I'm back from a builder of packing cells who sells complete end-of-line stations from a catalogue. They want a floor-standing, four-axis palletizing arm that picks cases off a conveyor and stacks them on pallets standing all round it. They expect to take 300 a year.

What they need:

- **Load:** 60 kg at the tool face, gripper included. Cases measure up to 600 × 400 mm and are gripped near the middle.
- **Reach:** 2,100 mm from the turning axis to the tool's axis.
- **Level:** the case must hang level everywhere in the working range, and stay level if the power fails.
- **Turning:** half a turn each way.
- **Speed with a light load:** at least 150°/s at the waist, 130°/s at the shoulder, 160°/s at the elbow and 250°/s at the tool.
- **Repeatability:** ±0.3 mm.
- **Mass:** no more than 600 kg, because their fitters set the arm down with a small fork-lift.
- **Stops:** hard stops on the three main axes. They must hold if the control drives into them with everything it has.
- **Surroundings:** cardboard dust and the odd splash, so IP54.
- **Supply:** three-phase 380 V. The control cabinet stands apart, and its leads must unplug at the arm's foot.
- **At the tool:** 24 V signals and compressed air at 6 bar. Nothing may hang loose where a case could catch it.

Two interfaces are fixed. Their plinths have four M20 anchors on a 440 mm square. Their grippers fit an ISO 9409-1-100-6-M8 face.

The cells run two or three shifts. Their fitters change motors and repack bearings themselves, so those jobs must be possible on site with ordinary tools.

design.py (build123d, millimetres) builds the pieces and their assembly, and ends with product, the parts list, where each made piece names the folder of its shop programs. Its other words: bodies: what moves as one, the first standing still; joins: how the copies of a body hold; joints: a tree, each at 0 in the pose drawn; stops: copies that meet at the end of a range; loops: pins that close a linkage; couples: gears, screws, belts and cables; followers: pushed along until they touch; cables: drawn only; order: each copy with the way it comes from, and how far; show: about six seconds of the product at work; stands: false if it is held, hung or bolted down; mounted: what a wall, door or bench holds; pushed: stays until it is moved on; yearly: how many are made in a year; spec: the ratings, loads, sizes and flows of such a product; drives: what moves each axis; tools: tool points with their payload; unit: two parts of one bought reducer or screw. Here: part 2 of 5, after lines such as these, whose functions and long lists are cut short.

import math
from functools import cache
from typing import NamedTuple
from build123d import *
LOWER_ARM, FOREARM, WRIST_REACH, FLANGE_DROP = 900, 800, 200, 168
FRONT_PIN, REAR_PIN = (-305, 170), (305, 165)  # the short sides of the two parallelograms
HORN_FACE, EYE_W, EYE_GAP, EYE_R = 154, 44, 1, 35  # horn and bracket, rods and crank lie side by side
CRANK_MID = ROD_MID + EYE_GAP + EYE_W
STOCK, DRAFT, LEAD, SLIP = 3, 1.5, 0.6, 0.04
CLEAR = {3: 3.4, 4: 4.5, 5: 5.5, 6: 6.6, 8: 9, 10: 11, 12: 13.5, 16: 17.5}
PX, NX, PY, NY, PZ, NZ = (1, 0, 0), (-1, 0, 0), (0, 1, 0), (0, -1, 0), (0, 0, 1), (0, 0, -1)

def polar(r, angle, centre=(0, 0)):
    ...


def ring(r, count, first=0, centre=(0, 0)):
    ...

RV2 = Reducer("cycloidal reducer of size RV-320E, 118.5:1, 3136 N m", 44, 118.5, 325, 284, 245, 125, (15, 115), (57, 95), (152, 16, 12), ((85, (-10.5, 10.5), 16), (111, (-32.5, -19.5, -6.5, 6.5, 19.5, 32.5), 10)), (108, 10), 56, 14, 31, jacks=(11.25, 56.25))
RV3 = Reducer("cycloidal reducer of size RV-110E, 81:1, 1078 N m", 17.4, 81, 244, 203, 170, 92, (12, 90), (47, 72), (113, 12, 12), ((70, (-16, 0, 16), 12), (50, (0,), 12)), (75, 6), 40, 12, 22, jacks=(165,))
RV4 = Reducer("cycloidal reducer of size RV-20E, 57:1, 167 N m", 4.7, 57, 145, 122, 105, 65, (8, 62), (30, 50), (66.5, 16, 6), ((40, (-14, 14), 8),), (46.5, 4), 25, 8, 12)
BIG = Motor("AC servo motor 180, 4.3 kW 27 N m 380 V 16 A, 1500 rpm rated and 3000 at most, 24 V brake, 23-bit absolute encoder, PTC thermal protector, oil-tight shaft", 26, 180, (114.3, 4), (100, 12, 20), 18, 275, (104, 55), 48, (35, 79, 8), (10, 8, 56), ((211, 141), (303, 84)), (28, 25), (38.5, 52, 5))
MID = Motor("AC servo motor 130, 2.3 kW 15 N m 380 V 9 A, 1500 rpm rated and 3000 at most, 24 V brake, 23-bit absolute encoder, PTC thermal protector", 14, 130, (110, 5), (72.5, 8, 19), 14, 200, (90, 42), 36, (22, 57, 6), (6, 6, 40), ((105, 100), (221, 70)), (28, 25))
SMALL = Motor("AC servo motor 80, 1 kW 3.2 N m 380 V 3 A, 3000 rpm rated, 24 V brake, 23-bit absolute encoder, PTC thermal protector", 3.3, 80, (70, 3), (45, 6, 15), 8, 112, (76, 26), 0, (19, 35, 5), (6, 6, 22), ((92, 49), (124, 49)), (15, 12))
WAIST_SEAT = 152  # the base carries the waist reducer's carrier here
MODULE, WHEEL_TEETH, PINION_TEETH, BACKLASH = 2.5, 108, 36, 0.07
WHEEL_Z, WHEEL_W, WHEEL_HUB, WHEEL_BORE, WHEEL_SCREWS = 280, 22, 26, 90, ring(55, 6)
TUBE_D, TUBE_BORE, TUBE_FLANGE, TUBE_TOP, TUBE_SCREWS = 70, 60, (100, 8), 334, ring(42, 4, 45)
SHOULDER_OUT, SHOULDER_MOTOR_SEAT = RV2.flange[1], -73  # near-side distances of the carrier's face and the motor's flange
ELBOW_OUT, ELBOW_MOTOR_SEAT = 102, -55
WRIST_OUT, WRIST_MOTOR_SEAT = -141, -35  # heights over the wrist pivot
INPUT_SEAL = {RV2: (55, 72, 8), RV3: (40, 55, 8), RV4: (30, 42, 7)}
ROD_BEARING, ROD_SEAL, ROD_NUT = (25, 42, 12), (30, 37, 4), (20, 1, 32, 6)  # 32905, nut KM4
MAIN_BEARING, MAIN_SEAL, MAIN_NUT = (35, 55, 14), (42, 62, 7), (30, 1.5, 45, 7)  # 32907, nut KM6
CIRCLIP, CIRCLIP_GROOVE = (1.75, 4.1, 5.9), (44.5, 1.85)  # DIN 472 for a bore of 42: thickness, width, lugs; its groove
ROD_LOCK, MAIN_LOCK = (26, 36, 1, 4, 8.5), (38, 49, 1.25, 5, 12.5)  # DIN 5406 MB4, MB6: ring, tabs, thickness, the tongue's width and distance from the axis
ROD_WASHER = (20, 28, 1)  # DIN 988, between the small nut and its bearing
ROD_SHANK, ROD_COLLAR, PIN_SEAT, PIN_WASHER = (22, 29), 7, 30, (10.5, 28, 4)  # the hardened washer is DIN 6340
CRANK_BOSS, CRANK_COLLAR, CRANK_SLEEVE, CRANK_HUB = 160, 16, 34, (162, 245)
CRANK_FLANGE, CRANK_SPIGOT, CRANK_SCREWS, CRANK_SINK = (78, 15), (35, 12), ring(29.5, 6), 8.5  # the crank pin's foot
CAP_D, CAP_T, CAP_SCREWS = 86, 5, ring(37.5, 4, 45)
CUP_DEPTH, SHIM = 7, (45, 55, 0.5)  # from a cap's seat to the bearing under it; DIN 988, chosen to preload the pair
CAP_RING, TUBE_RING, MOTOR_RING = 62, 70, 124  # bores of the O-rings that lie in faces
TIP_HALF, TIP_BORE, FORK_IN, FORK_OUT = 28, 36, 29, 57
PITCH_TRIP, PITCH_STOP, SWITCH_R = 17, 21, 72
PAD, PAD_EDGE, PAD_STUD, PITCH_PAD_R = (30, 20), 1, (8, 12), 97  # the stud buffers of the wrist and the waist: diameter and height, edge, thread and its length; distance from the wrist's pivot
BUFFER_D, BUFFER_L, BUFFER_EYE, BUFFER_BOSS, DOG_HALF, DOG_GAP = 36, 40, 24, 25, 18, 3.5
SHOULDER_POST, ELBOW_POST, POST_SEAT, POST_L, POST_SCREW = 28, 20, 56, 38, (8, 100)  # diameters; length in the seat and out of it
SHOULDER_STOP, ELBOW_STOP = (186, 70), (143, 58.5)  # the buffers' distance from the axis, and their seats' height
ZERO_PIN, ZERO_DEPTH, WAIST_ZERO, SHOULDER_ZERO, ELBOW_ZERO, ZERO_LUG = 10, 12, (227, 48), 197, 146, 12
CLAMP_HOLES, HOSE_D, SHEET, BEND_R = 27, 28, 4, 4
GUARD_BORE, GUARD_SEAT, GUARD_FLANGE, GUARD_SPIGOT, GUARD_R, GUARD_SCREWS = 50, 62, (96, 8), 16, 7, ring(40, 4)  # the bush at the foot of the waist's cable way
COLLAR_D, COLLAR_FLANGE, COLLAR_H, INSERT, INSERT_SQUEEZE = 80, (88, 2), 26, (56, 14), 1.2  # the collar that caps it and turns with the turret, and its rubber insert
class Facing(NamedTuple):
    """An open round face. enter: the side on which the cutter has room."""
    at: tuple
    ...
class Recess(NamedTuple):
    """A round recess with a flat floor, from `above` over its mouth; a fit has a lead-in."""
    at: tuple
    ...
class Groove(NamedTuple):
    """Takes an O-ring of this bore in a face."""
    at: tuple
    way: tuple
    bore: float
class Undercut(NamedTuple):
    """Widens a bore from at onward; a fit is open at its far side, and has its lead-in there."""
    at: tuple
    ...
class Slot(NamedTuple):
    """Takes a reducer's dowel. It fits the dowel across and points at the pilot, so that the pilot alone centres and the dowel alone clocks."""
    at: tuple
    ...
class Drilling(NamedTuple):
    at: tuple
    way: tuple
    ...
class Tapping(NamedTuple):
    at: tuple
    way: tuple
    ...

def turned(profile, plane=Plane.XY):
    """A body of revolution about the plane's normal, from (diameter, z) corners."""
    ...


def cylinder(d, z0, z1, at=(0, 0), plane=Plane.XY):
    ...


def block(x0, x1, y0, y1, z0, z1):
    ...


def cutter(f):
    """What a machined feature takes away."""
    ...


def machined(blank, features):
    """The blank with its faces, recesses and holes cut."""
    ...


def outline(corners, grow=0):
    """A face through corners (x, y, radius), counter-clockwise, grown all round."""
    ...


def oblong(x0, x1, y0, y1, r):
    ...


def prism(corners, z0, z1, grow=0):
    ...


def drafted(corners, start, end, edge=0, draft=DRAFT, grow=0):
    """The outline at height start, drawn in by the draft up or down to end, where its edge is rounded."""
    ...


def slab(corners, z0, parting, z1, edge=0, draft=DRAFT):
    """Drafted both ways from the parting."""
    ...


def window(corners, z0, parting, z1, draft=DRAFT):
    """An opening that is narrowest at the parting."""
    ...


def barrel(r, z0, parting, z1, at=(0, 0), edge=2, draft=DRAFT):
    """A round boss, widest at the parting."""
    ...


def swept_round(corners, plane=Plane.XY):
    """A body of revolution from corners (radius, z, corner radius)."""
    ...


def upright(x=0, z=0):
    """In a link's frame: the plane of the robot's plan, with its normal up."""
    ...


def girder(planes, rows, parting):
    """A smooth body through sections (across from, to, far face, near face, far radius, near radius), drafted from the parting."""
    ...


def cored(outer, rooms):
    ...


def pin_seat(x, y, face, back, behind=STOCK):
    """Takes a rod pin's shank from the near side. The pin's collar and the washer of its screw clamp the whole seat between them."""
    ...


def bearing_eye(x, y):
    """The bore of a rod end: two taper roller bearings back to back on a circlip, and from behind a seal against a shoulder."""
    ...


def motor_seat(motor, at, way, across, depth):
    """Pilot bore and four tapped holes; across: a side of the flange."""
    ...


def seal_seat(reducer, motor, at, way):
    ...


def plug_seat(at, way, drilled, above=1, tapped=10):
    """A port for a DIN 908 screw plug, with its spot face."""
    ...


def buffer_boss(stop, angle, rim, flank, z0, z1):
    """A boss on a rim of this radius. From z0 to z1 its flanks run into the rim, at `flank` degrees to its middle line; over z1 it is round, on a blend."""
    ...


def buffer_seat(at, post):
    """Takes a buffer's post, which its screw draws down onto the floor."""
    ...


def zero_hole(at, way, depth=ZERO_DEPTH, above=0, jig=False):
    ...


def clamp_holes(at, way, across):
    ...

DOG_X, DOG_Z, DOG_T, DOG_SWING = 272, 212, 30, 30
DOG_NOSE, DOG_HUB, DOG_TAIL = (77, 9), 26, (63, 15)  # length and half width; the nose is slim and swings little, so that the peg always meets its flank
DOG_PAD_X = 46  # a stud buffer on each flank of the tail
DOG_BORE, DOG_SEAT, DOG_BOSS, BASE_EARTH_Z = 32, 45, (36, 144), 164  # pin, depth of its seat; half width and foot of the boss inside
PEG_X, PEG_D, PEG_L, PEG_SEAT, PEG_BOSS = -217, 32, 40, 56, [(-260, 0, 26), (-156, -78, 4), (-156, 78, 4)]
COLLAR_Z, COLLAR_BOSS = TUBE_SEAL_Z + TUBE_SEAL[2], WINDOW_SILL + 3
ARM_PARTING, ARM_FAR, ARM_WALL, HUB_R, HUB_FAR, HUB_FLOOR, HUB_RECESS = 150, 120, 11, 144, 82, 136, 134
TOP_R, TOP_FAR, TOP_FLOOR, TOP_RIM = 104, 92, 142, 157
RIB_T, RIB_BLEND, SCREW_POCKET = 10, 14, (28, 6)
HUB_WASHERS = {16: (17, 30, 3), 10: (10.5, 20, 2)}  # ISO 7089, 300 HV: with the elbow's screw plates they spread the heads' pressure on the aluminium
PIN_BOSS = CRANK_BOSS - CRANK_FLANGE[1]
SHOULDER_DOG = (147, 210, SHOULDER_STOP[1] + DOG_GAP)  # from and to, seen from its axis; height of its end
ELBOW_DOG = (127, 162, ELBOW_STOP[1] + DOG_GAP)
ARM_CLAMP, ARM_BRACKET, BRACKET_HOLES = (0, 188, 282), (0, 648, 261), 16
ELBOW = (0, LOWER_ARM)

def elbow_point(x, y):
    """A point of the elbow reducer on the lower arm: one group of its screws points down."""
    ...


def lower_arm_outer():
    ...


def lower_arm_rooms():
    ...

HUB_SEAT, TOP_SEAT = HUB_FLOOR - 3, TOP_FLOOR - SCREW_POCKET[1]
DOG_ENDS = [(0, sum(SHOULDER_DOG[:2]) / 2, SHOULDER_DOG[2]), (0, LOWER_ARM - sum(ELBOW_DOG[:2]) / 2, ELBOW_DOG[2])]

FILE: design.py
# The arm is too long for the machining centre, so the router cuts its seats
LOWER_ARM_FEATURES = [
    *[f for at, reducer, far, out, r in (((0, 0), RV2, HUB_FAR, SHOULDER_OUT, HUB_R), (ELBOW, RV3, TOP_FAR, ELBOW_OUT, TOP_R)) for f in (
        Recess((*at, far), PZ, 2 * r + 2, 0, reducer.spigot_d - 8, STOCK + 1),
        Recess((*at, out), PZ, reducer.spigot_d - 2, 0, 0, out - far),
        Recess((*at, far), PZ, reducer.spigot_d, out - far, reducer.spigot_d - 3, fit=True))],
    *[Recess(at, PZ, d, 0, above=STOCK + 1) for at, d in zip(DOG_ENDS, (72, 52))],
    Recess((*ELBOW, PIN_BOSS), NZ, CRANK_FLANGE[0] + 4, 0, above=STOCK + 1),
    Recess((*ELBOW, PIN_BOSS), NZ, CRANK_SPIGOT[0], CRANK_SPIGOT[1] + 1, fit=True),
    Recess(ARM_CLAMP, NZ, 84, 0, above=STOCK),
    Recess(ARM_BRACKET, NZ, 68, 0, above=STOCK),
    *[Recess((x, y, HUB_FLOOR), NZ, HUB_WASHERS[m][1] + 3, HUB_FLOOR - HUB_SEAT, above=1) for x, y, m in RV2.outputs()],
    *[Recess((*elbow_point(x, y), TOP_FLOOR), NZ, *SCREW_POCKET, above=PIN_BOSS - TOP_FLOOR + 0.5) for x, y, _ in RV3.outputs()],
    *[Drilling((x, y, SHOULDER_OUT), PZ, CLEAR[m], HUB_SEAT - SHOULDER_OUT + 1) for x, y, m in RV2.outputs()],
    *[Drilling((*elbow_point(x, y), ELBOW_OUT), PZ, CLEAR[m], TOP_SEAT - ELBOW_OUT + 1) for x, y, m in RV3.outputs()],
    *[Tapping((x, LOWER_ARM + y, PIN_BOSS), NZ, 8, 21) for x, y in CRANK_SCREWS],
    Slot((*RV2.dowel_at(), SHOULDER_OUT), PZ, RV2.dowel[1], 14),
    Slot((*elbow_point(*RV3.dowel_at()), ELBOW_OUT), PZ, RV3.dowel[1], 10, ELBOW),
    zero_hole((0, SHOULDER_ZERO, SHOULDER_DOG[2]), PZ, jig=True), zero_hole((0, LOWER_ARM - ELBOW_ZERO, ELBOW_DOG[2]), PZ, jig=True),
    *plug_seat((*polar(86, 247), HUB_FLOOR + 2), NZ, HUB_FLOOR - SHOULDER_OUT),
    *plug_seat((*elbow_point(*polar(58, 150)), TOP_FLOOR + 2), NZ, TOP_FLOOR - ELBOW_OUT),  # over one of the elbow reducer's spur gears
    *clamp_holes(ARM_CLAMP, NZ, PX),
    *[Tapping((s * BRACKET_HOLES, *ARM_BRACKET[1:]), NZ, 6, 12) for s in (-1, 1)],
]


def make_lower_arm():
    return machined(cored(lower_arm_outer(), lower_arm_rooms()), LOWER_ARM_FEATURES)


def screw_plate_face():
    """One hard washer for a group of four elbow screws, which stand too close for washers of their own."""
    with BuildSketch() as face:
        with Locations(*[(x, y) for x, y, _ in RV3.outputs() if y > 0]):
            Circle(SCREW_POCKET[0] / 2 - 0.5)
            Circle(CLEAR[12] / 2, mode=Mode.SUBTRACT)
    return face.sketch.face()


def make_screw_plate():
    with BuildPart() as piece:
        extrude(screw_plate_face(), SHEET)
    return piece.part


# ---------------------------------------------------------------- forearm
FORE_WALL, FORE_HALF, ROOT_R, ROOT_RIM, ROOT_SEAT = 7, 37, 132, 58, ELBOW_OUT - RV3.flange[1]
FORE_ROWS = [(-800, -35, 51, 27), (-700, -21, 72, 27.5), (-600, -17, 89, 31), (-500, -21, 104, 35), (-400, -33, 114, FORE_HALF), (-300, -52, 120, FORE_HALF),
             (-200, -77, 123, FORE_HALF), (-100, -104, 126, FORE_HALF), (0, -128, 127, FORE_HALF)]  # x, lower edge, upper edge, half thickness
FORE_WINDOW = [(-408, 15, 22), (-274, 8, 30), (-274, 77, 30), (-408, 58, 20)]
PLAQUE = [(-205, -38, 2), (-186, -21, 2), (-186, 64, 2), (-205, 81, 2), (-224, 64, 2), (-224, -21, 2)]
ELBOW_STOP_ANGLES = (184, 16)
ELBOW_BUFFERS = [(*polar(ELBOW_STOP[0], a), ELBOW_STOP[1]) for a in ELBOW_STOP_ANGLES]
FORE_CLAMPS = [(-228, 36, -40), (-480, 25, -40)]
FORE_CLAMP_ANGLES = (115, 90)  # of the line through a clamp's screws; the first is turned, so that the hose's loop stays off the elbow motor in every pose
CORE_HOLES = [(-560, 38), (-190, -25)]
TIP = (-FOREARM, 0)
# The lobe lies along X, with its milled face on Y = 0
LOBE, AT_LOBE = [(8, 1 - STOCK, 3), (112, 1 - STOCK, 3), (112, 17, 8), (8, 39, 3)], Pos(*TIP) * Rot(0, 0, 180 + PITCH_STOP)
LOBE_NEAR, LOBE_CUT = 18, (60, 125, 20)  # its near side; where the cutter of its face ends and starts, and its diameter


def fore_girder(wall):
    planes = [Plane((x, 0, 0), x_dir=PY, z_dir=PX) for x, *_ in FORE_ROWS]
    return girder(planes, [(low + wall, high - wall, wall - half, half - wall, max(7 - wall, 4), max(7 - wall, 4)) for _, low, high, half in FORE_ROWS], 0)


@cache
def forearm_outer():
    with BuildPart() as form:
        add(fore_girder(0))
        add(barrel(ROOT_R, -FORE_HALF - 2, 0, ROOT_RIM, edge=3))
        add(barrel(48, -TIP_HALF - STOCK, 0, TIP_HALF + STOCK, (-FOREARM, 6)))
        # the near face sweeps up to the reducer's rim
        sweep_up = swept_round([(0, 20, 0), (162, 20, 0), (162, FORE_HALF - 2, 0), (137, FORE_HALF + 3, 22), (ROOT_R - 4, ROOT_RIM - 1, 0), (0, ROOT_RIM - 1, 0)])
        add(sweep_up & drafted([(-170, -79, 4), (-20, -119, 4), (-20, 121, 4), (-170, 118, 4)], 10, ROOT_RIM + 2))
        for angle in ELBOW_STOP_ANGLES:
            add(buffer_boss(ELBOW_STOP, angle, ROOT_R, 36, -28, ROOT_RIM - 1.5))
        add(slab(oblong(-ZERO_LUG, ZERO_LUG, -ELBOW_ZERO - ZERO_LUG, 7 - ROOT_R, 8), -6, 0, ROOT_RIM - 1, 2))
        add(slab(LOBE, -TIP_HALF - STOCK + 0.5, 0, LOBE_NEAR, 2, 1).moved(AT_LOBE))
        frame = MID.frame / 2 + 5
        add(drafted(oblong(-frame, frame, -frame, frame, 14), -FORE_HALF, ELBOW_MOTOR_SEAT - STOCK, 0, 5))
        for (x, y, z), angle in zip(FORE_CLAMPS, FORE_CLAMP_ANGLES):
            add(drafted(oblong(-37, 37, -12, 12, 10), -24, z - 2, 0, 3).moved(Pos(x, y) * Rot(0, 0, angle)))
        add(window(FORE_WINDOW, -FORE_HALF - 3, 0, FORE_HALF + 3), mode=Mode.SUBTRACT)
        add(drafted(PLAQUE, FORE_HALF + 1, FORE_HALF - 1.5, 0, 20), mode=Mode.SUBTRACT)
    return form.part


@cache
def forearm_rooms():
    with BuildPart() as room:
        add(fore_girder(FORE_WALL) & block(-FOREARM + 44, -100, -150, 150, -50, 50))
        add(cylinder(2 * ROOT_R - 12, -50, 50), mode=Mode.SUBTRACT)
        add(cylinder(2 * BUFFER_BOSS + 2, -50, 50, ELBOW_BUFFERS[0][:2]), mode=Mode.SUBTRACT)
        add(prism(FORE_WINDOW, -50, 50, FORE_WALL + 1), mode=Mode.SUBTRACT)
        for at, angle in zip(FORE_CLAMPS, FORE_CLAMP_ANGLES):
            for screw in ring(CLAMP_HOLES, 2, angle, at):
                add(cylinder(16, -50, -19, screw), mode=Mode.SUBTRACT)
        add(prism(oblong(-FOREARM - 14, -FOREARM + 70, -13, 13, 12), 33, 76).moved(upright().location))  # slot over the tip
        for at in CORE_HOLES:
            add(cylinder(44, -FORE_HALF - 4, 0, at))
    rear, bore = ELBOW_OUT - RV3.case[1], INPUT_SEAL[RV3][0] + 5
    reducer = turned([(0, ROOT_RIM + 6), (RV3.flange_d + 4, ROOT_RIM + 6), (RV3.flange_d + 4, ROOT_SEAT + STOCK), (RV3.body_d - 2 * STOCK, ROOT_SEAT + STOCK), (RV3.body_d - 2 * STOCK, rear - 8),
                      (180, -24), (bore, -24), (bore, ELBOW_MOTOR_SEAT - 6), (0, ELBOW_MOTOR_SEAT - 6)])
    return [room.part, reducer]


FOREARM_FEATURES = [
    Recess((0, 0, ROOT_SEAT), NZ, RV3.flange_d + 2, 0, RV3.body_d - 2 * STOCK, STOCK + 1),
    Recess((0, 0, ROOT_SEAT), NZ, RV3.body_d, 20, RV3.body_d - 2 * STOCK, fit=True),
    *[Tapping((x, y, ROOT_SEAT), NZ, 12, 28) for x, y in ring(*RV3.case_screws[:2])],
    *[f for at in ELBOW_BUFFERS for f in buffer_seat(at, ELBOW_POST)],
    zero_hole((0, -ELBOW_ZERO, ROOT_RIM - 1), NZ, ROOT_RIM + 7, 1),
    Recess((*TIP, TIP_HALF), NZ, 112, 0, above=STOCK + 1),
    Recess((*TIP, TIP_HALF), NZ, TIP_BORE, 2 * TIP_HALF + 0.5, fit=True),
    Drilling((-FOREARM + 57, 32, 27), NZ, 10, 10, above=2),  # locates the casting on its fixture
    Recess((*TIP, -TIP_HALF), PZ, 112, 0, above=STOCK + 1), Recess(tuple((AT_LOBE * Pos(78, 12, -TIP_HALF)).position), PZ, 80, 0, above=STOCK + 1),
    Facing((0, 0, ELBOW_MOTOR_SEAT), PZ, 196, 44),
    *motor_seat(MID, (0, 0, ELBOW_MOTOR_SEAT), PZ, PX, 45),
    seal_seat(RV3, MID, (0, 0, ELBOW_MOTOR_SEAT), PZ),
    *plug_seat((0, 84, -FORE_HALF - 2), PZ, 16),
    *[f for at, angle in zip(FORE_CLAMPS, FORE_CLAMP_ANGLES) for f in (Recess(at, PZ, 80, 0, above=STOCK), *clamp_holes(at, PZ, (*polar(1, angle), 0)))],
]


def make_forearm():
    end, start, d = LOBE_CUT
    with BuildPart() as piece:
        add(machined(cored(forearm_outer(), forearm_rooms()), FOREARM_FEATURES))
        add(prism(oblong(end - d / 2, start + d / 2, -d, 0, d / 2), -FORE_HALF, LOBE_NEAR + 1).moved(AT_LOBE), mode=Mode.SUBTRACT)
    return piece.part


# ---------------------------------------------------------------- wrist housing
CUP_FOOT, CUP_TOP, CUP_R, CUP_RIM_R, CUP_ROOM = WRIST_OUT + RV4.flange[1], 22, 73, 83, (60, 72)
CUP, CUP_MOUTH = upright(-WRIST_REACH), 137
WRIST_DRAFT = 1  # all from the arm's plane, where the mould parts
HORN_T, HORN_ROOT, HORN_SWELL, HORN_POCKET, HORN_EDGE, FORK_CORE = 28, 55, (98, 0), 8, 3, 48
HORN_SPAN, HORN_FRONT, HORN_TOP, HORN_GROW = (-70, 215), (88, 176), 190, 1.5  # two heights, and the face's distance from the arm's plane there, at the front
HORN = [(-236, -53, 75), (-68, -53, 40), (-8, -36, 10), (-8, 36, 10), (-140, 62, 190), (-236, 148, 20), (-300, 192, 10), (-330, 160, 10), (-296, 95, 150)]
HORN_PANEL = [(-229, -44, 66), (-46, -44, 16), (-46, 36, 16), (-143, 54, 196), (-240, 137, 16), (-300, 137, 10), (-283, 90, 140)]
HORN_WINDOW = [(-244, CUP_TOP + 1, 40), (-133, CUP_TOP + 1, 7), (-133, 43, 7), (-200, 68, 130), (-258, 120, 14), (-279, 96, 12)]
# At the front strut's toe the cup's wall rises, flares, and runs into the strut's back in a wide blend
TOE_FLARE = [(0, 0, 0), (78, 0, 0), (84, CUP_TOP, 25), (116, 90, 0), (0, 90, 0)]  # about the cup's axis
TOE_BLEND = [(38, 86, 0), (9, 25, 52), (-20, 20, 6), (-27, 13, 0)]  # along the rim, and up
TOE, TOE_SPAN, TOE_ANGLE = [(-27, 5, 0), (46, 5, 0), (46, 86, 0), *TOE_BLEND], (55, 125), 20  # its outline; from and to, seen from the cup's axis; its angle from the front
AT_TOE = Pos(-WRIST_REACH, 0, 0) * Rot(0, TOE_ANGLE - 90, 0)
HORN_PLAQUE = [(-190, -18, 2), (-174, -35, 2), (-70, -35, 2), (-54, -18, 2), (-70, -1, 2), (-174, -1, 2)]
FORK_CAST, EYE_BACK = FORK_IN - STOCK, 102
SWITCH_SEAT = 68  # the far cheek swells to this under the switch's nut
FAR_CHEEK = [(-200, -53, 10), (-68, -53, 40), (-8, -38, 10), (-8, 39, 10), (-106, 39, 20), (-134, 18, 20), (-200, 18, 6)]
FAR_INSIDE, FAR_OUTSIDE = [(-210, 56), (-70, 38), (-46, FORK_CAST), (10, FORK_CAST)], [(10, 50), (-46, FORK_OUT), (-63, SWITCH_SEAT + 2), (-210, 78)]  # in the plan
# The lobe's room ends at the cup and under a bridge, which joins the cheeks and carries the pitch buffer; both are blended into the cheeks
FORK_ROOM = [(-122, -90, 20), (-5, -90, 20), (-5, 78, 20), (-126, 78, 20), (-75, 17, 4), (-122, 17, 15)]
FORK_SIDES, FORK_BLEND = [(-210, -38), (0, -FORK_CAST), (0, 29), FAR_INSIDE[0]], 12  # that room in the plan
TOOL_PAD, TOOL_PAD_SCREWS, WRIST_CLAMP = -87, (-24, 4), (-104, -14, -116)
SWITCH_AT = polar(SWITCH_R, 180 + PITCH_STOP - PITCH_TRIP)
WEEP_AT = (-WRIST_REACH - 30, WRIST_MOTOR_SEAT + 2, -65)  # the spot face of the hole that lets water out of the cup


def wrist_point(x, y):
    """A point of the wrist reducer, whose output face looks down: X and Z on the housing."""
    return x - WRIST_REACH, y


def behind_horn(depth, swell=(0, 0)):
    """What lies deeper than this under the horn's face, which leans out toward its eye. swell: more depth toward the front, low and high."""
    wires = []
    for y, front, more in zip(HORN_SPAN, HORN_FRONT, swell):
        rear = HORN_ROOT - (front - HORN_ROOT - 1) * 0.15
        line = [(10 - 120 * k, y, rear + (front - rear) * k / 3 - depth - more * (k == 3)) for k in range(4)]
        wires.append(Wire([Edge.make_bezier(*line), *Wire.make_polygon([line[-1], (-350, y, -60), (10, y, -60), line[0]], close=False).edges()]))
    return Solid.make_loft(wires, ruled=True)


def horn_hollow(corners, depth, edge=0):
    """A panel sunk in the horn's face."""
    with BuildPart() as hollow:
        add(drafted(corners, HORN_TOP, 0, 0, WRIST_DRAFT, HORN_GROW))
        add(behind_horn(depth), mode=Mode.SUBTRACT)
        if edge:
            fillet(min(hollow.faces(), key=lambda f: f.normal_at().Z).edges(), edge)
    return hollow.part


def in_plan(corners):
    """An upright prism through the fork."""
    return prism([(x, z, 0) for x, z in corners], -100, 100).moved(upright().location)


def fork_root():
    """The metal between the cheeks, ahead of their hubs."""
    with BuildPart() as room:
        add(slab(FORK_ROOM, -60, 0, 60, 0, WRIST_DRAFT) & in_plan(FORK_SIDES))
        far, *_, near = room.faces().sort_by(Axis.Z)
        fillet([*far.edges(), *near.edges()], FORK_BLEND)
    with BuildPart() as root:
        add(slab(FAR_CHEEK, -50, 0, 46, 0, WRIST_DRAFT) & block(-150, -30, -70, 70, -60, 60))
        add(room.part, mode=Mode.SUBTRACT)
    return root.part


@cache
def wrist_outer():
    with BuildPart() as horn:
        add(drafted(HORN, 0, HORN_TOP, 0, WRIST_DRAFT, HORN_GROW) & behind_horn(0))
        fillet(max(horn.faces(), key=lambda f: f.normal_at().Z).edges(), HORN_EDGE)
        add(behind_horn(HORN_T, HORN_SWELL), mode=Mode.SUBTRACT)  # the front strut swells inward toward its root on the cup
        split(bisect_by=Plane.XY.offset(FORK_CAST))
        add(swept_round(TOE_FLARE, CUP) & prism(TOE, *TOE_SPAN).moved(AT_TOE))
        add(drafted(HORN_WINDOW, HORN_TOP, 0, 0, WRIST_DRAFT, HORN_TOP * math.tan(math.radians(WRIST_DRAFT))), mode=Mode.SUBTRACT)
        add(cylinder(CUP_MOUTH, 0, 55, plane=CUP) & block(-350, -WRIST_REACH, 0, 55, 0, HORN_TOP), mode=Mode.SUBTRACT)  # and keeps out of the cup's mouth
    with BuildPart() as form:
        add(swept_round([(0, CUP_FOOT - STOCK - 1, 0), (CUP_R, CUP_FOOT - STOCK - 1, 0), (CUP_R, -52, 120), (CUP_RIM_R, CUP_TOP + 0.1, 4), (0, CUP_TOP + 0.1, 0)], CUP))
        add(slab(oblong(-2 * WRIST_REACH, 0, CUP_FOOT - STOCK, CUP_TOP, 0), -100, 0, 100, 0, WRIST_DRAFT), mode=Mode.INTERSECT)
        add(horn.part)
        add(horn_hollow(HORN_PANEL, HORN_POCKET, HORN_EDGE), mode=Mode.SUBTRACT)
        add(horn_hollow(HORN_PLAQUE, HORN_POCKET + 1.5), mode=Mode.SUBTRACT)
        add(barrel(EYE_R + 0.5, EYE_BACK, EYE_BACK, HORN_FACE + STOCK, FRONT_PIN, 3, WRIST_DRAFT))
        add(drafted(FAR_CHEEK, 0, -90, 0, WRIST_DRAFT) & in_plan([*FAR_INSIDE, *FAR_OUTSIDE]))
        hub = barrel(CAP_D / 2 + 1.5, FORK_CAST, FORK_CAST, FORK_OUT + STOCK, edge=1, draft=WRIST_DRAFT)
        bore = barrel(FORK_CORE / 2 + 0.5, FORK_CAST - 2, FORK_OUT + 6, FORK_OUT + 6, edge=0, draft=WRIST_DRAFT)
        add([hub, hub.mirror(Plane.XY)])
        add([bore, bore.mirror(Plane.XY)], mode=Mode.SUBTRACT)
        add(fork_root())
        add(drafted(oblong(-WRIST_REACH - 16, -WRIST_REACH + 16, TOOL_PAD_SCREWS[0] - 12, TOOL_PAD_SCREWS[1] + 12, 6), -60, TOOL_PAD - 2))
        x, y, z = WRIST_CLAMP
        add(drafted(oblong(x - 10, x + 10, y - 37, y + 37, 9), -55, z - 2, 0, WRIST_DRAFT))
    return form.part


@cache
def wrist_rooms():
    bore, spigot = INPUT_SEAL[RV4][0] + 5, RV4.body_d - 2 * STOCK
    return [turned([(0, CUP_FOOT - 8), (spigot, CUP_FOOT - 5), (spigot, -65), (spigot - 10, -59), (bore, -58), (bore, WRIST_MOTOR_SEAT + STOCK - 1),
                    (2 * CUP_ROOM[0], WRIST_MOTOR_SEAT + STOCK), (2 * CUP_ROOM[1] - 8, CUP_TOP + 1), (0, CUP_TOP + 5)], CUP)]


WRIST_CASE_SCREWS = [wrist_point(x, y) for x, y in ring(*RV4.case_screws[:2]) if abs(x) > 1 or y < 0]  # none under the middle of the zero block
WRIST_MOTOR_AT, PITCH_SEAT = (-WRIST_REACH, WRIST_MOTOR_SEAT, 0), (-PITCH_PAD_R, PAD[1], 0)
WRIST_SEAT = (SMALL.frame / 2 + 3, 10)  # the motor's square seat: half width, corner
WRIST_FEATURES = [
    Facing((-WRIST_REACH, CUP_FOOT, 0), PY, 2 * CUP_R + 6, RV4.body_d - 10, NX),
    Recess((-WRIST_REACH, CUP_FOOT, 0), PY, RV4.body_d, 14, RV4.body_d - 2 * STOCK, fit=True),
    *[Tapping((x, CUP_FOOT, z), PY, 6, 13) for x, z in WRIST_CASE_SCREWS],
    *motor_seat(SMALL, WRIST_MOTOR_AT, NY, PX, 35),
    seal_seat(RV4, SMALL, WRIST_MOTOR_AT, NY),
    *[Recess((0, 0, s * FORK_OUT), (0, 0, -s), CAP_D + 4, 0, FORK_CORE, 8) for s in (-1, 1)],
    Recess((0, 0, FORK_OUT), NZ, MAIN_BEARING[1], 2 * FORK_OUT + 0.5, FORK_CORE, fit=True),
    *[Undercut((0, 0, s * (FORK_IN + MAIN_SEAL[2])), (0, 0, -s), *MAIN_SEAL[1:], MAIN_BEARING[1], fit=True) for s in (-1, 1)],
    *[Groove((0, 0, s * FORK_OUT), (0, 0, -s), CAP_RING) for s in (-1, 1)],
    *[Tapping((x, y, s * FORK_OUT), (0, 0, -s), 4, 10) for s in (-1, 1) for x, y in CAP_SCREWS],
    *pin_seat(*FRONT_PIN, HORN_FACE, True, HORN_FACE - EYE_W - EYE_BACK + STOCK),
    Recess(PITCH_SEAT, PY, PAD[0] + 6, 0, above=2 * STOCK), Tapping(PITCH_SEAT, PY, PAD_STUD[0], 22),
    Recess(WRIST_CLAMP, PZ, 80, 0, above=STOCK), *clamp_holes(WRIST_CLAMP, PZ, PY),
    Recess((-WRIST_REACH, sum(TOOL_PAD_SCREWS) / 2, TOOL_PAD), PZ, 64, 0, above=STOCK),
    *[Tapping((-WRIST_REACH, y, TOOL_PAD), PZ, 6, 11) for y in TOOL_PAD_SCREWS],
    *plug_seat((-WRIST_REACH, -75, CUP_R), NZ, 17, tapped=15),
    Drilling((*SWITCH_AT, -SWITCH_SEAT), PZ, 26, 0, above=6, flat=True), Tapping((*SWITCH_AT, -SWITCH_SEAT), PZ, 12, 35, fine=1),
    Recess(WEEP_AT, PZ, 12, 0, above=9), Drilling(WEEP_AT, PZ, 6, 24, flat=True),
]
FORK_ROOT, FORK_REACH = -66, 54  # the inside of the fork is milled so far


def make_wrist_housing():
    half, corner = WRIST_SEAT
    with BuildPart() as piece:
        add(machined(cored(wrist_outer(), wrist_rooms()), WRIST_FEATURES))
        with BuildSketch(CUP.offset(WRIST_MOTOR_SEAT)):
            RectangleRounded(2 * half, 2 * half, corner)
        extrude(amount=STOCK + 1, mode=Mode.SUBTRACT)
        add(block(FORK_ROOT, FORK_REACH, -FORK_REACH, FORK_REACH, -FORK_IN, FORK_IN), mode=Mode.SUBTRACT)
    return piece.part


# ---------------------------------------------------------------- bell crank and rods
LINK_HALF, WEB_HALF = 18, 7
CRANK_PLAN = [(-305, 139, 8), (-150, 118, 230), (-36, 0, 10), (36, 0, 10), (38, 108, 75), (305, 132, 8), (305, 197, 8), (0, 220, 3400), (-305, 201, 8)]
CRANK_PANELS = [[(-263, 143, 6), (-200, 134, 150), (-168, 121, 6), (-168, 199, 6), (-214, 197, 6), (-219, 186, 5), (-263, 186, 6)],
                [(-158, 117, 6), (-105, 88, 200), (-58, 38, 6), (-19, 47, 6), (-19, 201, 6), (-158, 199, 6)],
                [(-9, 47, 6), (26, 47, 6), (28, 117, 62), (126, 126, 6), (126, 199, 6), (-9, 201, 6)],
                [(137, 127, 6), (259, 138, 6), (259, 191, 6), (137, 198, 6)]]
CRANK_WINDOWS = [[(-141, 140, 6), (-85, 108, 120), (-36, 68, 5), (-36, 181, 6), (-141, 179, 6)],
                 [(7, 120, 6), (21, 104, 4), (52, 141, 50), (109, 147, 6), (109, 180, 6), (7, 182, 6)]]
CRANK_BRACKET = (-246, 196, LINK_HALF)
UPPER_ROD_LINE = [(-FOREARM, 0, 30), (-FOREARM + 105, 0, 19), (-105, 0, 19), (0, 0, 30)]  # middle line: x, y, half depth
REAR_ROD_LINE = [(0, 0, 30), (80, -12, 25), (295, -46, 25), (LOWER_ARM - 80, -6, 25), (LOWER_ARM, 0, 30)]
ROD_RIM = 6.5


def eyes(spots):
    return [barrel(EYE_R, -EYE_W / 2 - STOCK, 0, EYE_W / 2 + STOCK, at, 1.5) for at in spots]


def eye_faces(spots, enter):
    return [Facing((*at, s * EYE_W / 2), (0, 0, -s), 2 * EYE_R + 2, enter=way) for s in (1, -1) for at, way in zip(spots, enter)]


@cache
def crank_outer():
    with BuildPart() as form:
        add(slab(CRANK_PLAN, -LINK_HALF, 0, LINK_HALF, 2.5))
        for s in (-1, 1):
            add([drafted(panel, s * (LINK_HALF + 1), s * WEB_HALF, 2.5, 5) for panel in CRANK_PANELS], mode=Mode.SUBTRACT)
        for opening in CRANK_WINDOWS:
            add(window(opening, -WEB_HALF - 1, 0, WEB_HALF + 1, 5), mode=Mode.SUBTRACT)
        add(eyes((FRONT_PIN, REAR_PIN)))
        add(barrel(CAP_D / 2 + 1, CRANK_HUB[0] - CRANK_MID - STOCK, 0, CRANK_HUB[1] - CRANK_MID + STOCK, edge=1.5))
    return form.part


HUB_NEAR, HUB_BACK = CRANK_HUB[1] - CRANK_MID, CRANK_HUB[0] - CRANK_MID
HUB_SHOULDER = CRANK_BOSS + CRANK_COLLAR - CRANK_MID
CRANK_CORE = MAIN_BEARING[1] - 11

CRANK_FEATURES = [
    *eye_faces((FRONT_PIN, REAR_PIN), (NX, PX)), *bearing_eye(*FRONT_PIN), *bearing_eye(*REAR_PIN),
    Facing((0, 0, HUB_NEAR), NZ, CAP_D + 4, enter=NY), Facing((0, 0, HUB_BACK), PZ, CAP_D + 4, enter=NY),
    Recess((0, 0, HUB_NEAR), NZ, MAIN_BEARING[1], HUB_NEAR - HUB_SHOULDER, CRANK_CORE, fit=True),
    Recess((0, 0, HUB_BACK), PZ, *MAIN_SEAL[1:], CRANK_CORE, fit=True),
    Recess((0, 0, HUB_BACK + MAIN_SEAL[2]), PZ, MAIN_BEARING[1] - 6, HUB_SHOULDER - HUB_BACK - MAIN_SEAL[2] + 1, CRANK_CORE),
    Groove((0, 0, HUB_NEAR), NZ, CAP_RING),
    *[Tapping((x, y, HUB_NEAR), NZ, 4, 10) for x, y in CAP_SCREWS],
    *[Tapping((CRANK_BRACKET[0] + s * BRACKET_HOLES, *CRANK_BRACKET[1:]), NZ, 6, 12) for s in (-1, 1)],
]


def crank_rooms():
    return [cylinder(CRANK_CORE, HUB_BACK - 6, HUB_NEAR + 6)]


def make_bell_crank():
    return machined(cored(crank_outer(), crank_rooms()), CRANK_FEATURES)


def rod_plan(line, short, rim):
    """The edges of a rod's shank, or of its sunk web, which ends short of the eyes."""
    def cut_back(end, inner):
        t = short / abs(inner[0] - end[0])
        return tuple(a + (b - a) * t for a, b in zip(end, inner))
    spine = [(*cut_back(line[0], line[1]), 5), *[(*p, 160) for p in line[1:-1]], (*cut_back(line[-1], line[-2]), 5)]
    return [(x, y - half + rim, r) for x, y, half, r in spine] + [(x, y + half - rim, r) for x, y, half, r in reversed(spine)]


def rod_outer(line):
    with BuildPart() as form:
        add(slab(rod_plan(line, 8, 0), -LINK_HALF, 0, LINK_HALF, 2.5))
        for s in (-1, 1):
            add(drafted(rod_plan(line, EYE_R + 8, ROD_RIM), s * (LINK_HALF + 1), s * WEB_HALF, 2.5, 5), mode=Mode.SUBTRACT)
        add(eyes((line[0][:2], line[-1][:2])))
    return form.part


def rod_features(line):
    """The first eye holds the bearings, the second a pin."""
    return [*eye_faces((line[0][:2], line[-1][:2]), (PY, PY)), *bearing_eye(*line[0][:2]), *pin_seat(*line[-1][:2], EYE_W / 2, False)[1:]]


def make_upper_rod():
    return machined(rod_outer(UPPER_ROD_LINE), rod_features(UPPER_ROD_LINE))


def make_rear_rod():
    return machined(rod_outer(REAR_ROD_LINE), rod_features(REAR_ROD_LINE))


# ---------------------------------------------------------------- turned pieces: (diameter, z) from each free end inward
JOURNAL = 0.01  # k6
ROD_STACK = ROD_COLLAR + 2 * ROD_BEARING[2] + CIRCLIP[0]
CRANK_STACK = CRANK_COLLAR + 2 * MAIN_BEARING[2] + CRANK_SLEEVE


class Pin(NamedTuple):
    """A pivot pin. z = 0 is the underside of its collar, on which the seal runs; its foot lies below."""
    bore: float
    foot: list  # (diameter, z) from its end to the collar
    collar: tuple
    stack: float
    nut: tuple
    lock: tuple
    holes: list
    washer: float = 0

    def end(self):
        return self.stack + self.washer + self.lock[2] + self.nut[3]

    def slot(self):
        """Width, and the floor's distance from the axis: it takes the lock washer's tongue."""
        return self.lock[3] + 1, self.lock[4] - 0.5

    def relief(self):
        return self.nut[0] - 1.6 * self.nut[1], self.stack - 2 * self.nut[1], self.stack

    def nose(self, stock=0):
        """stock: left on journal and collar for grinding."""
        journal, shoulder, (collar, top) = self.bore + JOURNAL, self.relief()[1], self.collar
        return [(self.nut[0] - 1.2, self.end()), (self.nut[0], self.end() - LEAD), (self.nut[0], shoulder), (journal - 1.2, shoulder), (journal + 2 * stock, shoulder - LEAD - stock), (journal + 2 * stock, top),
                (collar - 1.2, top), (collar + 2 * stock, top - LEAD - stock), (collar + 2 * stock, 0)]


def spigot_end(d, z, shoulder):
    """A close slip fit with its lead-in, from its end at z up to the shoulder."""
    return [(d - 2, z), (d - 0.02, z + 1), (d - 0.02, shoulder)]


# A rod pin's screw runs free for 17 before its thread bites, so that it stretches and keeps its preload
ROD_PIN = Pin(ROD_BEARING[0], [*spigot_end(ROD_SHANK[0], -ROD_SHANK[1], 0), (ROD_SEAL[0], 0)], (ROD_SEAL[0], ROD_COLLAR), ROD_STACK, ROD_NUT, ROD_LOCK,
              [Tapping((0, 0, -ROD_SHANK[1]), PZ, 10, 33), Drilling((0, 0, -ROD_SHANK[1]), PZ, CLEAR[10], 12, flat=True)], ROD_WASHER[2])
# The crank pin is screwed to the arm by its flange, from outside
CRANK_PIN = Pin(MAIN_BEARING[0], [*spigot_end(CRANK_SPIGOT[0], -CRANK_FLANGE[1] - CRANK_SPIGOT[1], -CRANK_FLANGE[1]), (CRANK_FLANGE[0], -CRANK_FLANGE[1]), (CRANK_FLANGE[0], 0)],
                (MAIN_SEAL[0], CRANK_COLLAR), CRANK_STACK, MAIN_NUT, MAIN_LOCK,
                [f for at in CRANK_SCREWS for f in (Drilling((*at, 0), NZ, 14, CRANK_SINK, flat=True), Drilling((*at, 0), NZ, CLEAR[8], CRANK_FLANGE[1] + 1))])


def tube(outside, bore, z0, z1, edge=0):
    side = [(outside - 2 * edge, z0), (outside, z0 + edge), (outside, z1 - edge), (outside - 2 * edge, z1)] if edge else [(outside, z0), (outside, z1)]
    return turned([(bore, z0), *side, (bore, z1)])


def pivot_pin(pin):
    with BuildPart() as piece:
        add(turned([(0, pin.foot[0][1]), *dict.fromkeys([*pin.foot, *pin.nose()[::-1]]), (0, pin.end())]))
        root, low, high = pin.relief()
        add(tube(pin.nut[0] + 1, root, low, high), mode=Mode.SUBTRACT)
        for f in pin.holes:
            add(cutter(f), mode=Mode.SUBTRACT)
        width, floor = pin.slot()
        with BuildSketch(Plane.YZ.offset(floor)):
            with Locations((0, pin.end())):
                SlotCenterToCenter(2 * (pin.end() - pin.stack), width, rotation=90)
        extrude(amount=pin.bore, mode=Mode.SUBTRACT)
    return piece.part


def make_rod_pin():
    return pivot_pin(ROD_PIN)


def make_crank_pin():
    return pivot_pin(CRANK_PIN)


# The wrist pin slides into the forearm. It is 1 shorter than the stack of cones, spacers and forearm that its two end washers clamp
WRIST_STACK = FORK_OUT - CUP_DEPTH
WRIST_PIN_D, WRIST_JOURNAL, WRIST_PIN_HALF = TIP_BORE - 0.02, MAIN_BEARING[0] + JOURNAL, WRIST_STACK - 0.5
WRIST_PIN_END = [(WRIST_JOURNAL - 2, WRIST_PIN_HALF), (WRIST_JOURNAL, WRIST_PIN_HALF - 1), (WRIST_JOURNAL, TIP_HALF - 1), (WRIST_PIN_D, TIP_HALF - 3)]
WRIST_PIN_HOLES = [Tapping((0, 0, s * WRIST_PIN_HALF), (0, 0, -s), 8, 23) for s in (1, -1)]


def make_wrist_pin():
    with BuildPart() as piece:
        add(turned([(0, WRIST_PIN_HALF), *WRIST_PIN_END, *[(d, -z) for d, z in WRIST_PIN_END[::-1]], (0, -WRIST_PIN_HALF)]))
        add([cutter(f) for f in WRIST_PIN_HOLES], mode=Mode.SUBTRACT)
    return piece.part


CRANK_SLEEVE_SIZE = (MAIN_SEAL[0], MAIN_BEARING[0] + 0.1, CRANK_SLEEVE)  # between the cones: outside, bore, length
WRIST_SPACER_SIZE = (MAIN_SEAL[0], MAIN_BEARING[0] + 0.1, WRIST_STACK - MAIN_BEARING[2] - TIP_HALF)
SLEEVE_EDGE = 0.4


def sleeve(outside, bore, length):
    with BuildPart() as piece:
        with BuildSketch():
            Circle(outside / 2)
            Circle(bore / 2, mode=Mode.SUBTRACT)
        extrude(amount=length)
        chamfer(piece.edges().filter_by(GeomType.CIRCLE).sort_by(SortBy.RADIUS)[-2:], SLEEVE_EDGE)
    return piece.part


def make_crank_sleeve():
    return sleeve(*CRANK_SLEEVE_SIZE)


def make_wrist_spacer():
    return sleeve(*WRIST_SPACER_SIZE)


ROD_CAP_D, ROD_CAP_T, ROD_CAP_SPIGOT, ROD_CAP_FIT = 58, 3, 7, ROD_BEARING[1] + 0.09
PRY_GAP = (48, 1.2)  # the rim stands off the eye, so that the cap can be levered out to repack the bearings
ROD_CAP_INNER = [(ROD_CAP_FIT - 1.2, -ROD_CAP_SPIGOT), (ROD_CAP_FIT, LEAD - ROD_CAP_SPIGOT), (ROD_CAP_FIT, 0), (PRY_GAP[0], 0), PRY_GAP, (ROD_CAP_D, PRY_GAP[1])]
ROD_CAP_OUTER = [(ROD_CAP_D - 1.2, ROD_CAP_T), (ROD_CAP_D, ROD_CAP_T - LEAD)]
ROD_CAP_HOLLOW = Drilling((0, 0, -ROD_CAP_SPIGOT), PZ, 38, ROD_CAP_SPIGOT - 2, flat=True)
ROD_CAP_PORT = Tapping((0, 0, -2), PZ, 6, 7)  # for grease


def make_crank_cap():
    with BuildPart() as piece:
        add(turned([(0, -ROD_CAP_SPIGOT), *ROD_CAP_INNER, *ROD_CAP_OUTER[::-1], (0, ROD_CAP_T)]))
        add(cutter(ROD_CAP_HOLLOW), mode=Mode.SUBTRACT)
    return piece.part


def make_rod_cap():
    with BuildPart() as piece:
        add(make_crank_cap())
        add(cutter(ROD_CAP_PORT), mode=Mode.SUBTRACT)
    return piece.part


CAP_FIT, CAP_SPIGOT = MAIN_BEARING[1] - SLIP, CUP_DEPTH - SHIM[2]
CAP_INNER = [(CAP_FIT - 1.2, -CAP_SPIGOT), (CAP_FIT, LEAD - CAP_SPIGOT), (CAP_FIT, 0), (CAP_D, 0)]
CAP_OUTER = [(CAP_D - 1, CAP_T), (CAP_D, CAP_T - 0.5)]
CAP_HOLLOW = Drilling((0, 0, -CAP_SPIGOT), PZ, 50, CAP_SPIGOT + 2, flat=True)
CAP_HOLES = [Drilling((x, y, CAP_T), NZ, CLEAR[4], CAP_T + 1, sunk=9) for x, y in CAP_SCREWS]


def make_pivot_cap():
    with BuildPart() as piece:
        add(turned([(0, -CAP_SPIGOT), *CAP_INNER, *CAP_OUTER[::-1], (0, CAP_T)]))
        add([cutter(f) for f in (CAP_HOLLOW, *CAP_HOLES)], mode=Mode.SUBTRACT)
    return piece.part


TUBE_FOOT = WAIST_SEAT - TUBE_FLANGE[1]
TUBE_L, TUBE_FIT = TUBE_TOP - TUBE_FOOT, TUBE_FLANGE[0] - SLIP
TUBE_UPPER = [(TUBE_D - 2, TUBE_L), (TUBE_D, TUBE_L - 3), (TUBE_D, TUBE_FLANGE[1]), (TUBE_FIT, TUBE_FLANGE[1])]
TUBE_LOWER = [(TUBE_FIT - 1.2, 0), (TUBE_FIT, LEAD)]
TUBE_MOUTH = 1.5
TUBE_HOLES = [Drilling((x, y, TUBE_FLANGE[1]), NZ, CLEAR[4], TUBE_FLANGE[1] + 1, sunk=9) for x, y in TUBE_SCREWS]


def make_cable_tube():
    with BuildPart() as piece:
        add(turned([(TUBE_BORE + 2 * TUBE_MOUTH, 0), *TUBE_LOWER, *TUBE_UPPER[::-1], (TUBE_BORE + 2 * TUBE_MOUTH, TUBE_L), (TUBE_BORE, TUBE_L - TUBE_MOUTH), (TUBE_BORE, TUBE_MOUTH)]))
        add([cutter(f) for f in TUBE_HOLES], mode=Mode.SUBTRACT)
    return piece.part


PEG_EDGE, PEG_HOLES = 1, [Drilling((0, 0, -PEG_L), PZ, CLEAR[10], PEG_L + PEG_SEAT + 1), Drilling((0, 0, -PEG_L), PZ, 17, 11, flat=True)]


def make_stop_peg():  # its whole section runs on into the turret, where its screw draws it onto the seat's floor
    with BuildPart() as piece:
        add(tube(PEG_D - SLIP, 0, -PEG_L, PEG_SEAT, PEG_EDGE))
        for f in PEG_HOLES:
            add(cutter(f), mode=Mode.SUBTRACT)
    return piece.part


POST_SINK = 9
POST_HOLES = [Drilling((0, 0, POST_L), NZ, CLEAR[POST_SCREW[0]], POST_L + POST_SEAT + 1), Drilling((0, 0, POST_L), NZ, 14, POST_SINK, flat=True)]


def buffer_post(d):
    with BuildPart() as piece:
        add(tube(d - SLIP, 0, -POST_SEAT, POST_L, LEAD))
        for f in POST_HOLES:
            add(cutter(f), mode=Mode.SUBTRACT)
    return piece.part


def make_buffer_post():
    return buffer_post(SHOULDER_POST)


def make_elbow_post():
    return buffer_post(ELBOW_POST)


DOG_PIN_FOOT, DOG_PIN_NECK, DOG_PIN_TOP, DOG_PIN_HEAD = -DOG_SEAT, DOG_T + 0.5, DOG_T + 5.5, 38
DOG_PIN_LOWER = [(DOG_BORE - 1.2, DOG_PIN_FOOT), (DOG_BORE - SLIP, DOG_PIN_FOOT + LEAD), (DOG_BORE - SLIP, DOG_PIN_NECK), (DOG_PIN_HEAD, DOG_PIN_NECK)]
DOG_PIN_UPPER = [(DOG_PIN_HEAD - 2, DOG_PIN_TOP), (DOG_PIN_HEAD, DOG_PIN_TOP - 1)]
DOG_PIN_HOLE = Drilling((0, 0, DOG_PIN_TOP), NZ, CLEAR[8], DOG_PIN_TOP - DOG_PIN_FOOT + 1, sunk=18)


def make_dog_pin():
    with BuildPart() as piece:
        add(turned([(0, DOG_PIN_FOOT), *DOG_PIN_LOWER, *DOG_PIN_UPPER[::-1], (0, DOG_PIN_TOP)]))
        add(cutter(DOG_PIN_HOLE), mode=Mode.SUBTRACT)
    return piece.part


DOG_FLANK = [(-DOG_NOSE[0], DOG_NOSE[1], DOG_NOSE[1]), (-39, DOG_NOSE[1], 20), (-18, DOG_HUB, 20), (13, DOG_HUB, 20), (26, DOG_TAIL[1], 10), (*DOG_TAIL, 2)]
DOG_PLAN = [*[(x, -y, r) for x, y, r in DOG_FLANK], *DOG_FLANK[::-1]]
DOG_FEATURES = [Recess((0, 0, DOG_T), NZ, DOG_BORE, DOG_T + 0.5, fit=True), Tapping((DOG_PAD_X, -DOG_TAIL[1], DOG_T / 2), PY, PAD_STUD[0], 2 * DOG_TAIL[1] + 3)]


def make_stop_dog():
    with BuildPart() as piece:
        with BuildSketch():
            add(outline(DOG_PLAN))
        extrude(amount=DOG_T)
        add([cutter(f) for f in DOG_FEATURES], mode=Mode.SUBTRACT)
    return piece.part


GUARD_FIT, GUARD_SINK = GUARD_SEAT - 0.3, 3.5  # acetal swells more than iron; the screws' heads lie clear of the leads
GUARD_HOLES = [f for at in GUARD_SCREWS for f in (Drilling((*at, GUARD_FLANGE[1]), NZ, 10.5, GUARD_SINK, flat=True), Drilling((*at, GUARD_FLANGE[1]), NZ, CLEAR[5], GUARD_FLANGE[1] + 1))]
GUARD_LOWER = [(GUARD_FIT - 2, -GUARD_SPIGOT), (GUARD_FIT, 1 - GUARD_SPIGOT), (GUARD_FIT, 0), (GUARD_FLANGE[0], 0)]
GUARD_THROAT = [(GUARD_BORE + 4, -GUARD_SPIGOT), (GUARD_BORE, 6 - GUARD_SPIGOT)]


def make_cable_bush():  # the leads turn and slide in it freely, on its rounded mouth
    with BuildPart() as piece:
        add(turned([*GUARD_THROAT[::-1], *GUARD_LOWER, GUARD_FLANGE, (GUARD_BORE, GUARD_FLANGE[1])]))
        fillet(piece.edges().group_by(Axis.Z)[-1].sort_by(SortBy.RADIUS)[0], GUARD_R)
        for f in GUARD_HOLES:
            add(cutter(f), mode=Mode.SUBTRACT)
    return piece.part


COLLAR_FIT, COLLAR_LEDGE, COLLAR_CEILING = COLLAR_D + 0.08, COLLAR_H - INSERT[1], TUBE_TOP - COLLAR_Z + 3
COLLAR_OUTSIDE = [(COLLAR_D - 3, COLLAR_H), (COLLAR_D - 1, COLLAR_H - 1), (COLLAR_D - 1, COLLAR_CEILING), (COLLAR_FIT, COLLAR_CEILING - 1), (COLLAR_FIT, COLLAR_FLANGE[1]), COLLAR_FLANGE]
COLLAR_POCKET = [(INSERT[0] + 4, COLLAR_H), (INSERT[0], COLLAR_H - 2), (INSERT[0], COLLAR_LEDGE), (GUARD_BORE + 2, COLLAR_LEDGE)]
COLLAR_SKIRT = [(TUBE_D + 4, 0), (TUBE_D + 2, 1), (TUBE_D + 2, COLLAR_CEILING)]


def make_cable_collar():  # pressed into the turret from below, behind the tube's seal
    with BuildPart() as piece:
        add(turned([(COLLAR_FLANGE[0], 0), *COLLAR_OUTSIDE[::-1], *COLLAR_POCKET, (GUARD_BORE + 2, COLLAR_CEILING), *COLLAR_SKIRT[::-1]]))
    return piece.part


# ---------------------------------------------------------------- tool flange, in the wrist reducer's frame (z points down)
FLANGE_D, FLANGE_LIP, FLANGE_FACE, FLANGE_FLAT, FLANGE_SEAT = 125, 6, FLANGE_DROP + WRIST_OUT, 56, 17
TOOL_RECESS, POINTER_HOLES, POINTER_Z = (63, 6), 8, 6  # ISO 9409-1-100-6-M8
FLAT_END = 15  # the pointer's flat ends here, so that the rim is whole next to the face, where a gripper may centre on it
FLANGE_DRAIN = (32, 11)  # the wrist's old grease leaves under one of the reducer's spur gears: radius, height of the cross hole
FLANGE_HOLES = [
    *[Drilling((x, y, FLANGE_FACE), NZ, CLEAR[m], FLANGE_FACE + 1) for x, y, m in RV4.outputs()],
    *[Drilling((x, y, FLANGE_FACE), NZ, 14, FLANGE_FACE - FLANGE_SEAT, flat=True) for x, y, _ in RV4.outputs()],
    *[Tapping((x, y, FLANGE_FACE), NZ, 8, 14) for x, y in ring(50, 6)],  # ISO 9409-1-100-6-M8
    Drilling((*polar(50, 150), FLANGE_FACE), NZ, 8, 12, reamed=True),
    Slot((*RV4.dowel_at(), 0), PZ, RV4.dowel[1], 7),
    *[Tapping((s * POINTER_HOLES, FLANGE_FLAT, POINTER_Z), NY, 4, 7) for s in (-1, 1)],
    *plug_seat((0, 1 - FLANGE_D / 2, FLANGE_DRAIN[1]), PY, FLANGE_D / 2 - 1 - FLANGE_DRAIN[0], above=2), Drilling((0, -FLANGE_DRAIN[0], 0), PZ, 6, FLANGE_DRAIN[1]),
]


def make_tool_flange():
    with BuildPart() as piece:
        with Locations((0, 0, -FLANGE_LIP)):
            Cylinder(FLANGE_D / 2, FLANGE_LIP + FLANGE_FACE, align=(Align.CENTER, Align.CENTER, Align.MIN))
        chamfer(piece.edges().filter_by(GeomType.CIRCLE), 1)
        add(cutter(Recess((0, 0, -FLANGE_LIP), PZ, RV4.spigot_d, FLANGE_LIP, fit=True)), mode=Mode.SUBTRACT)
        add(cutter(Recess((0, 0, FLANGE_FACE), NZ, *TOOL_RECESS, fit=True)), mode=Mode.SUBTRACT)
        add(block(-30, 30, FLANGE_FLAT, FLANGE_D, -FLANGE_LIP, FLAT_END), mode=Mode.SUBTRACT)
        for f in FLANGE_HOLES:
            add(cutter(f), mode=Mode.SUBTRACT)
    return piece.part


ZERO_T, ZERO_TONGUE = 14, (9, 23)  # thickness; half width and height of the tongue that faces the pointer
ZERO_SCREWS = [polar(RV4.case_screws[0], 90 + s * 360 / RV4.case_screws[1]) for s in (-1, 1)]
ZERO_PLAN = [(-34, 51.5, 1), (0, 68.5, 62.5), (34, 51.5, 1), (34, 73, 3), (-34, 73, 3)]
ZERO_HOLES = [Drilling((x, y, ZERO_T), NZ, CLEAR[6], ZERO_T + 1) for x, y in ZERO_SCREWS]


def make_zero_block():
    with BuildPart() as piece:
        with BuildSketch():
            add(outline(ZERO_PLAN))
        extrude(amount=ZERO_TONGUE[1])
        add([block(x, x + 30, 40, 80, ZERO_T, 30) for x in (ZERO_TONGUE[0], -ZERO_TONGUE[0] - 30)], mode=Mode.SUBTRACT)
        add([cutter(f) for f in ZERO_HOLES], mode=Mode.SUBTRACT)
    return piece.part


POINTER_T, POINTER_PLAN = 4, oblong(-16, 16, -7, 11, 2)  # its corners stay inside the flange's rim
POINTER_SINKS = [Drilling((s * POINTER_HOLES, 0, POINTER_T), NZ, CLEAR[4], POINTER_T + 1, sunk=9) for s in (-1, 1)]


def make_zero_pointer():
    with BuildPart() as piece:
        with BuildSketch():
            add(outline(POINTER_PLAN))
        extrude(amount=POINTER_T)
        add([cutter(f) for f in POINTER_SINKS], mode=Mode.SUBTRACT)
    return piece.part


# ---------------------------------------------------------------- waist gears
def toothed(teeth):
    """An involute spur gear's face, 20 degrees, with a tooth on +X."""
    pitch = MODULE * teeth / 2
    base, tip, root = pitch * math.cos(math.radians(20)), pitch + MODULE, pitch - 1.25 * MODULE
    involute = lambda r: math.degrees(math.sqrt((r / base) ** 2 - 1) - math.acos(base / r))
    half = lambda r: 90 / teeth - math.degrees(BACKLASH / 2 / pitch) + involute(pitch) - involute(r)
    start = max(base, root + 0.3 * MODULE)
    flank = [(root, half(start) + math.degrees(0.2 * MODULE / root)), *[(r, half(r)) for r in (start + (tip - start) * k / 4 for k in range(5))]]
    edges = []
    for k in range(teeth):
        at = 360 * k / teeth
        rise, fall = [polar(r, at - a) for r, a in flank], [polar(r, at + a) for r, a in flank[::-1]]
        edges += [Edge.make_spline(rise), Edge.make_three_point_arc(rise[-1], polar(tip, at), fall[0]), Edge.make_spline(fall),
                  Edge.make_three_point_arc(fall[-1], polar(root, at + 180 / teeth), polar(root, at + 360 / teeth - flank[0][1]))]
    return Face(Wire(edges))


WHEEL_BOSS, WHEEL_SINK, HUB_FILLET, TOOTH_LEAD = 97, 6, 1, 1.5
WHEEL_HOLES = [*[Drilling((x, y, WHEEL_W), NZ, CLEAR[6], WHEEL_W + 1) for x, y in WHEEL_SCREWS], *[Drilling((x, y, WHEEL_W), NZ, 11, WHEEL_SINK, flat=True) for x, y in WHEEL_SCREWS],
               *[Drilling((x, y, WHEEL_W), NZ, 44, WHEEL_W + 0.5, flat=True) for x, y in ring(94, 6, 30)]]
PINION_HUB, PINION_Z, PINION_SINK, PINION_KEYWAY = 55, (5, 60, 86), (45, 6), BIG.shaft[0] / 2 + 3.3  # DIN 6885
END_WASHER = (44, 5)
END_WASHER_HOLE = Drilling((0, 0, END_WASHER[1]), NZ, CLEAR[8], END_WASHER[1] + 1, sunk=18)


def tooth_lead(teeth, z):
    """Chamfers the ends of the teeth that slide into mesh."""
    tip = MODULE * (teeth + 2)
    return turned([(tip - 2 * TOOTH_LEAD - 2, z + 1), (tip + 2, z - TOOTH_LEAD - 1), (tip + 2, z + 1)])


def make_waist_wheel():
    with BuildPart() as piece:
        extrude(toothed(WHEEL_TEETH), WHEEL_W)
        add(tooth_lead(WHEEL_TEETH, WHEEL_W), mode=Mode.SUBTRACT)
        add(swept_round([(0, 0, 0), (60, 0, 0), (60, WHEEL_W, 0), (WHEEL_BOSS / 2, WHEEL_W, HUB_FILLET), (WHEEL_BOSS / 2, WHEEL_HUB, 0), (0, WHEEL_HUB, 0)]))
        add(cutter(Recess((0, 0, 0), PZ, WHEEL_BORE, WHEEL_HUB, fit=True)), mode=Mode.SUBTRACT)
        add([cutter(f) for f in WHEEL_HOLES], mode=Mode.SUBTRACT)
    return piece.part


def make_waist_pinion():
    foot, neck, end = PINION_Z
    with BuildPart() as piece:
        extrude(toothed(PINION_TEETH).moved(Pos(0, 0, neck)), end - neck)
        add(tooth_lead(PINION_TEETH, end), mode=Mode.SUBTRACT)
        add(swept_round([(0, foot, 0), (PINION_HUB / 2, foot, 0), (PINION_HUB / 2, neck, HUB_FILLET), (35, neck, 0), (35, end, 0), (0, end, 0)]))
        add(cutter(Recess((0, 0, foot), PZ, BIG.shaft[0], end - foot, fit=True)), mode=Mode.SUBTRACT)
        add(cylinder(PINION_SINK[0], end - PINION_SINK[1], end), mode=Mode.SUBTRACT)
        add(block(0, PINION_KEYWAY, -BIG.key[0] / 2, BIG.key[0] / 2, foot, end), mode=Mode.SUBTRACT)
    return piece.part


def make_end_washer():
    with BuildPart() as piece:
        Cylinder(END_WASHER[0] / 2, END_WASHER[1], align=(Align.CENTER, Align.CENTER, Align.MIN))
        chamfer(piece.edges().filter_by(GeomType.CIRCLE), SLEEVE_EDGE)
        add(cutter(END_WASHER_HOLE), mode=Mode.SUBTRACT)
    return piece.part


# ---------------------------------------------------------------- sheet pieces
class Folded(NamedTuple):
    """Legs (corners, holes) that follow each other along y, and the bends between them. A hole: x, y, diameter, tapped."""
    legs: list
    angles: tuple = ()

    def lengths(self):
        return [max(y for _, y, _ in corners) for corners, _ in self.legs]

    def planes(self):
        places = [Location()]
        for length, angle in zip(self.lengths(), self.angles):
            pivot = SHEET + BEND_R if angle > 0 else -BEND_R
            places.append(places[-1] * Pos(0, length, pivot) * Rot(angle, 0, 0) * Pos(0, 0, -pivot))
        return places


def folded(sheet):
    with BuildPart() as piece:
        for (corners, holes), place, length, angle in zip(sheet.legs, sheet.planes(), sheet.lengths(), (*sheet.angles, 0)):
            with BuildSketch(Plane(place)):
                add(outline(corners))
                for x, y, d, _ in holes:
                    with Locations((x, y)):
                        Circle(d / 2, mode=Mode.SUBTRACT)
            extrude(amount=SHEET)
            if angle:
                half = max(x for x, y, _ in corners if y == length)
                edge = Face(Wire.make_polygon([(-half, length, 0), (half, length, 0), (half, length, SHEET), (-half, length, SHEET)]))
                hinge = Axis((0, length, SHEET + BEND_R if angle > 0 else -BEND_R), PX if angle > 0 else NX)
                add(Solid.revolve(edge, abs(angle), hinge).moved(place))
    return piece.part


def first_leg(half, length):
    return [(-half, 0, 4), (half, 0, 4), (half, length, 0), (-half, length, 0)]


def clamp_leg(half, length):
    """Widens to carry a hose clamp, 12 from its end."""
    wide = CLAMP_HOLES + 10
    corners = [(-half, 0, 0), (half, 0, 0), (half, length - 25, 2), (wide, length - 23, 9), (wide, length, 10), (-wide, length, 10), (-wide, length - 23, 9), (-half, length - 25, 2)]
    return corners, [(s * CLAMP_HOLES, length - CLAMP_END, CLEAR[6], False) for s in (-1, 1)]
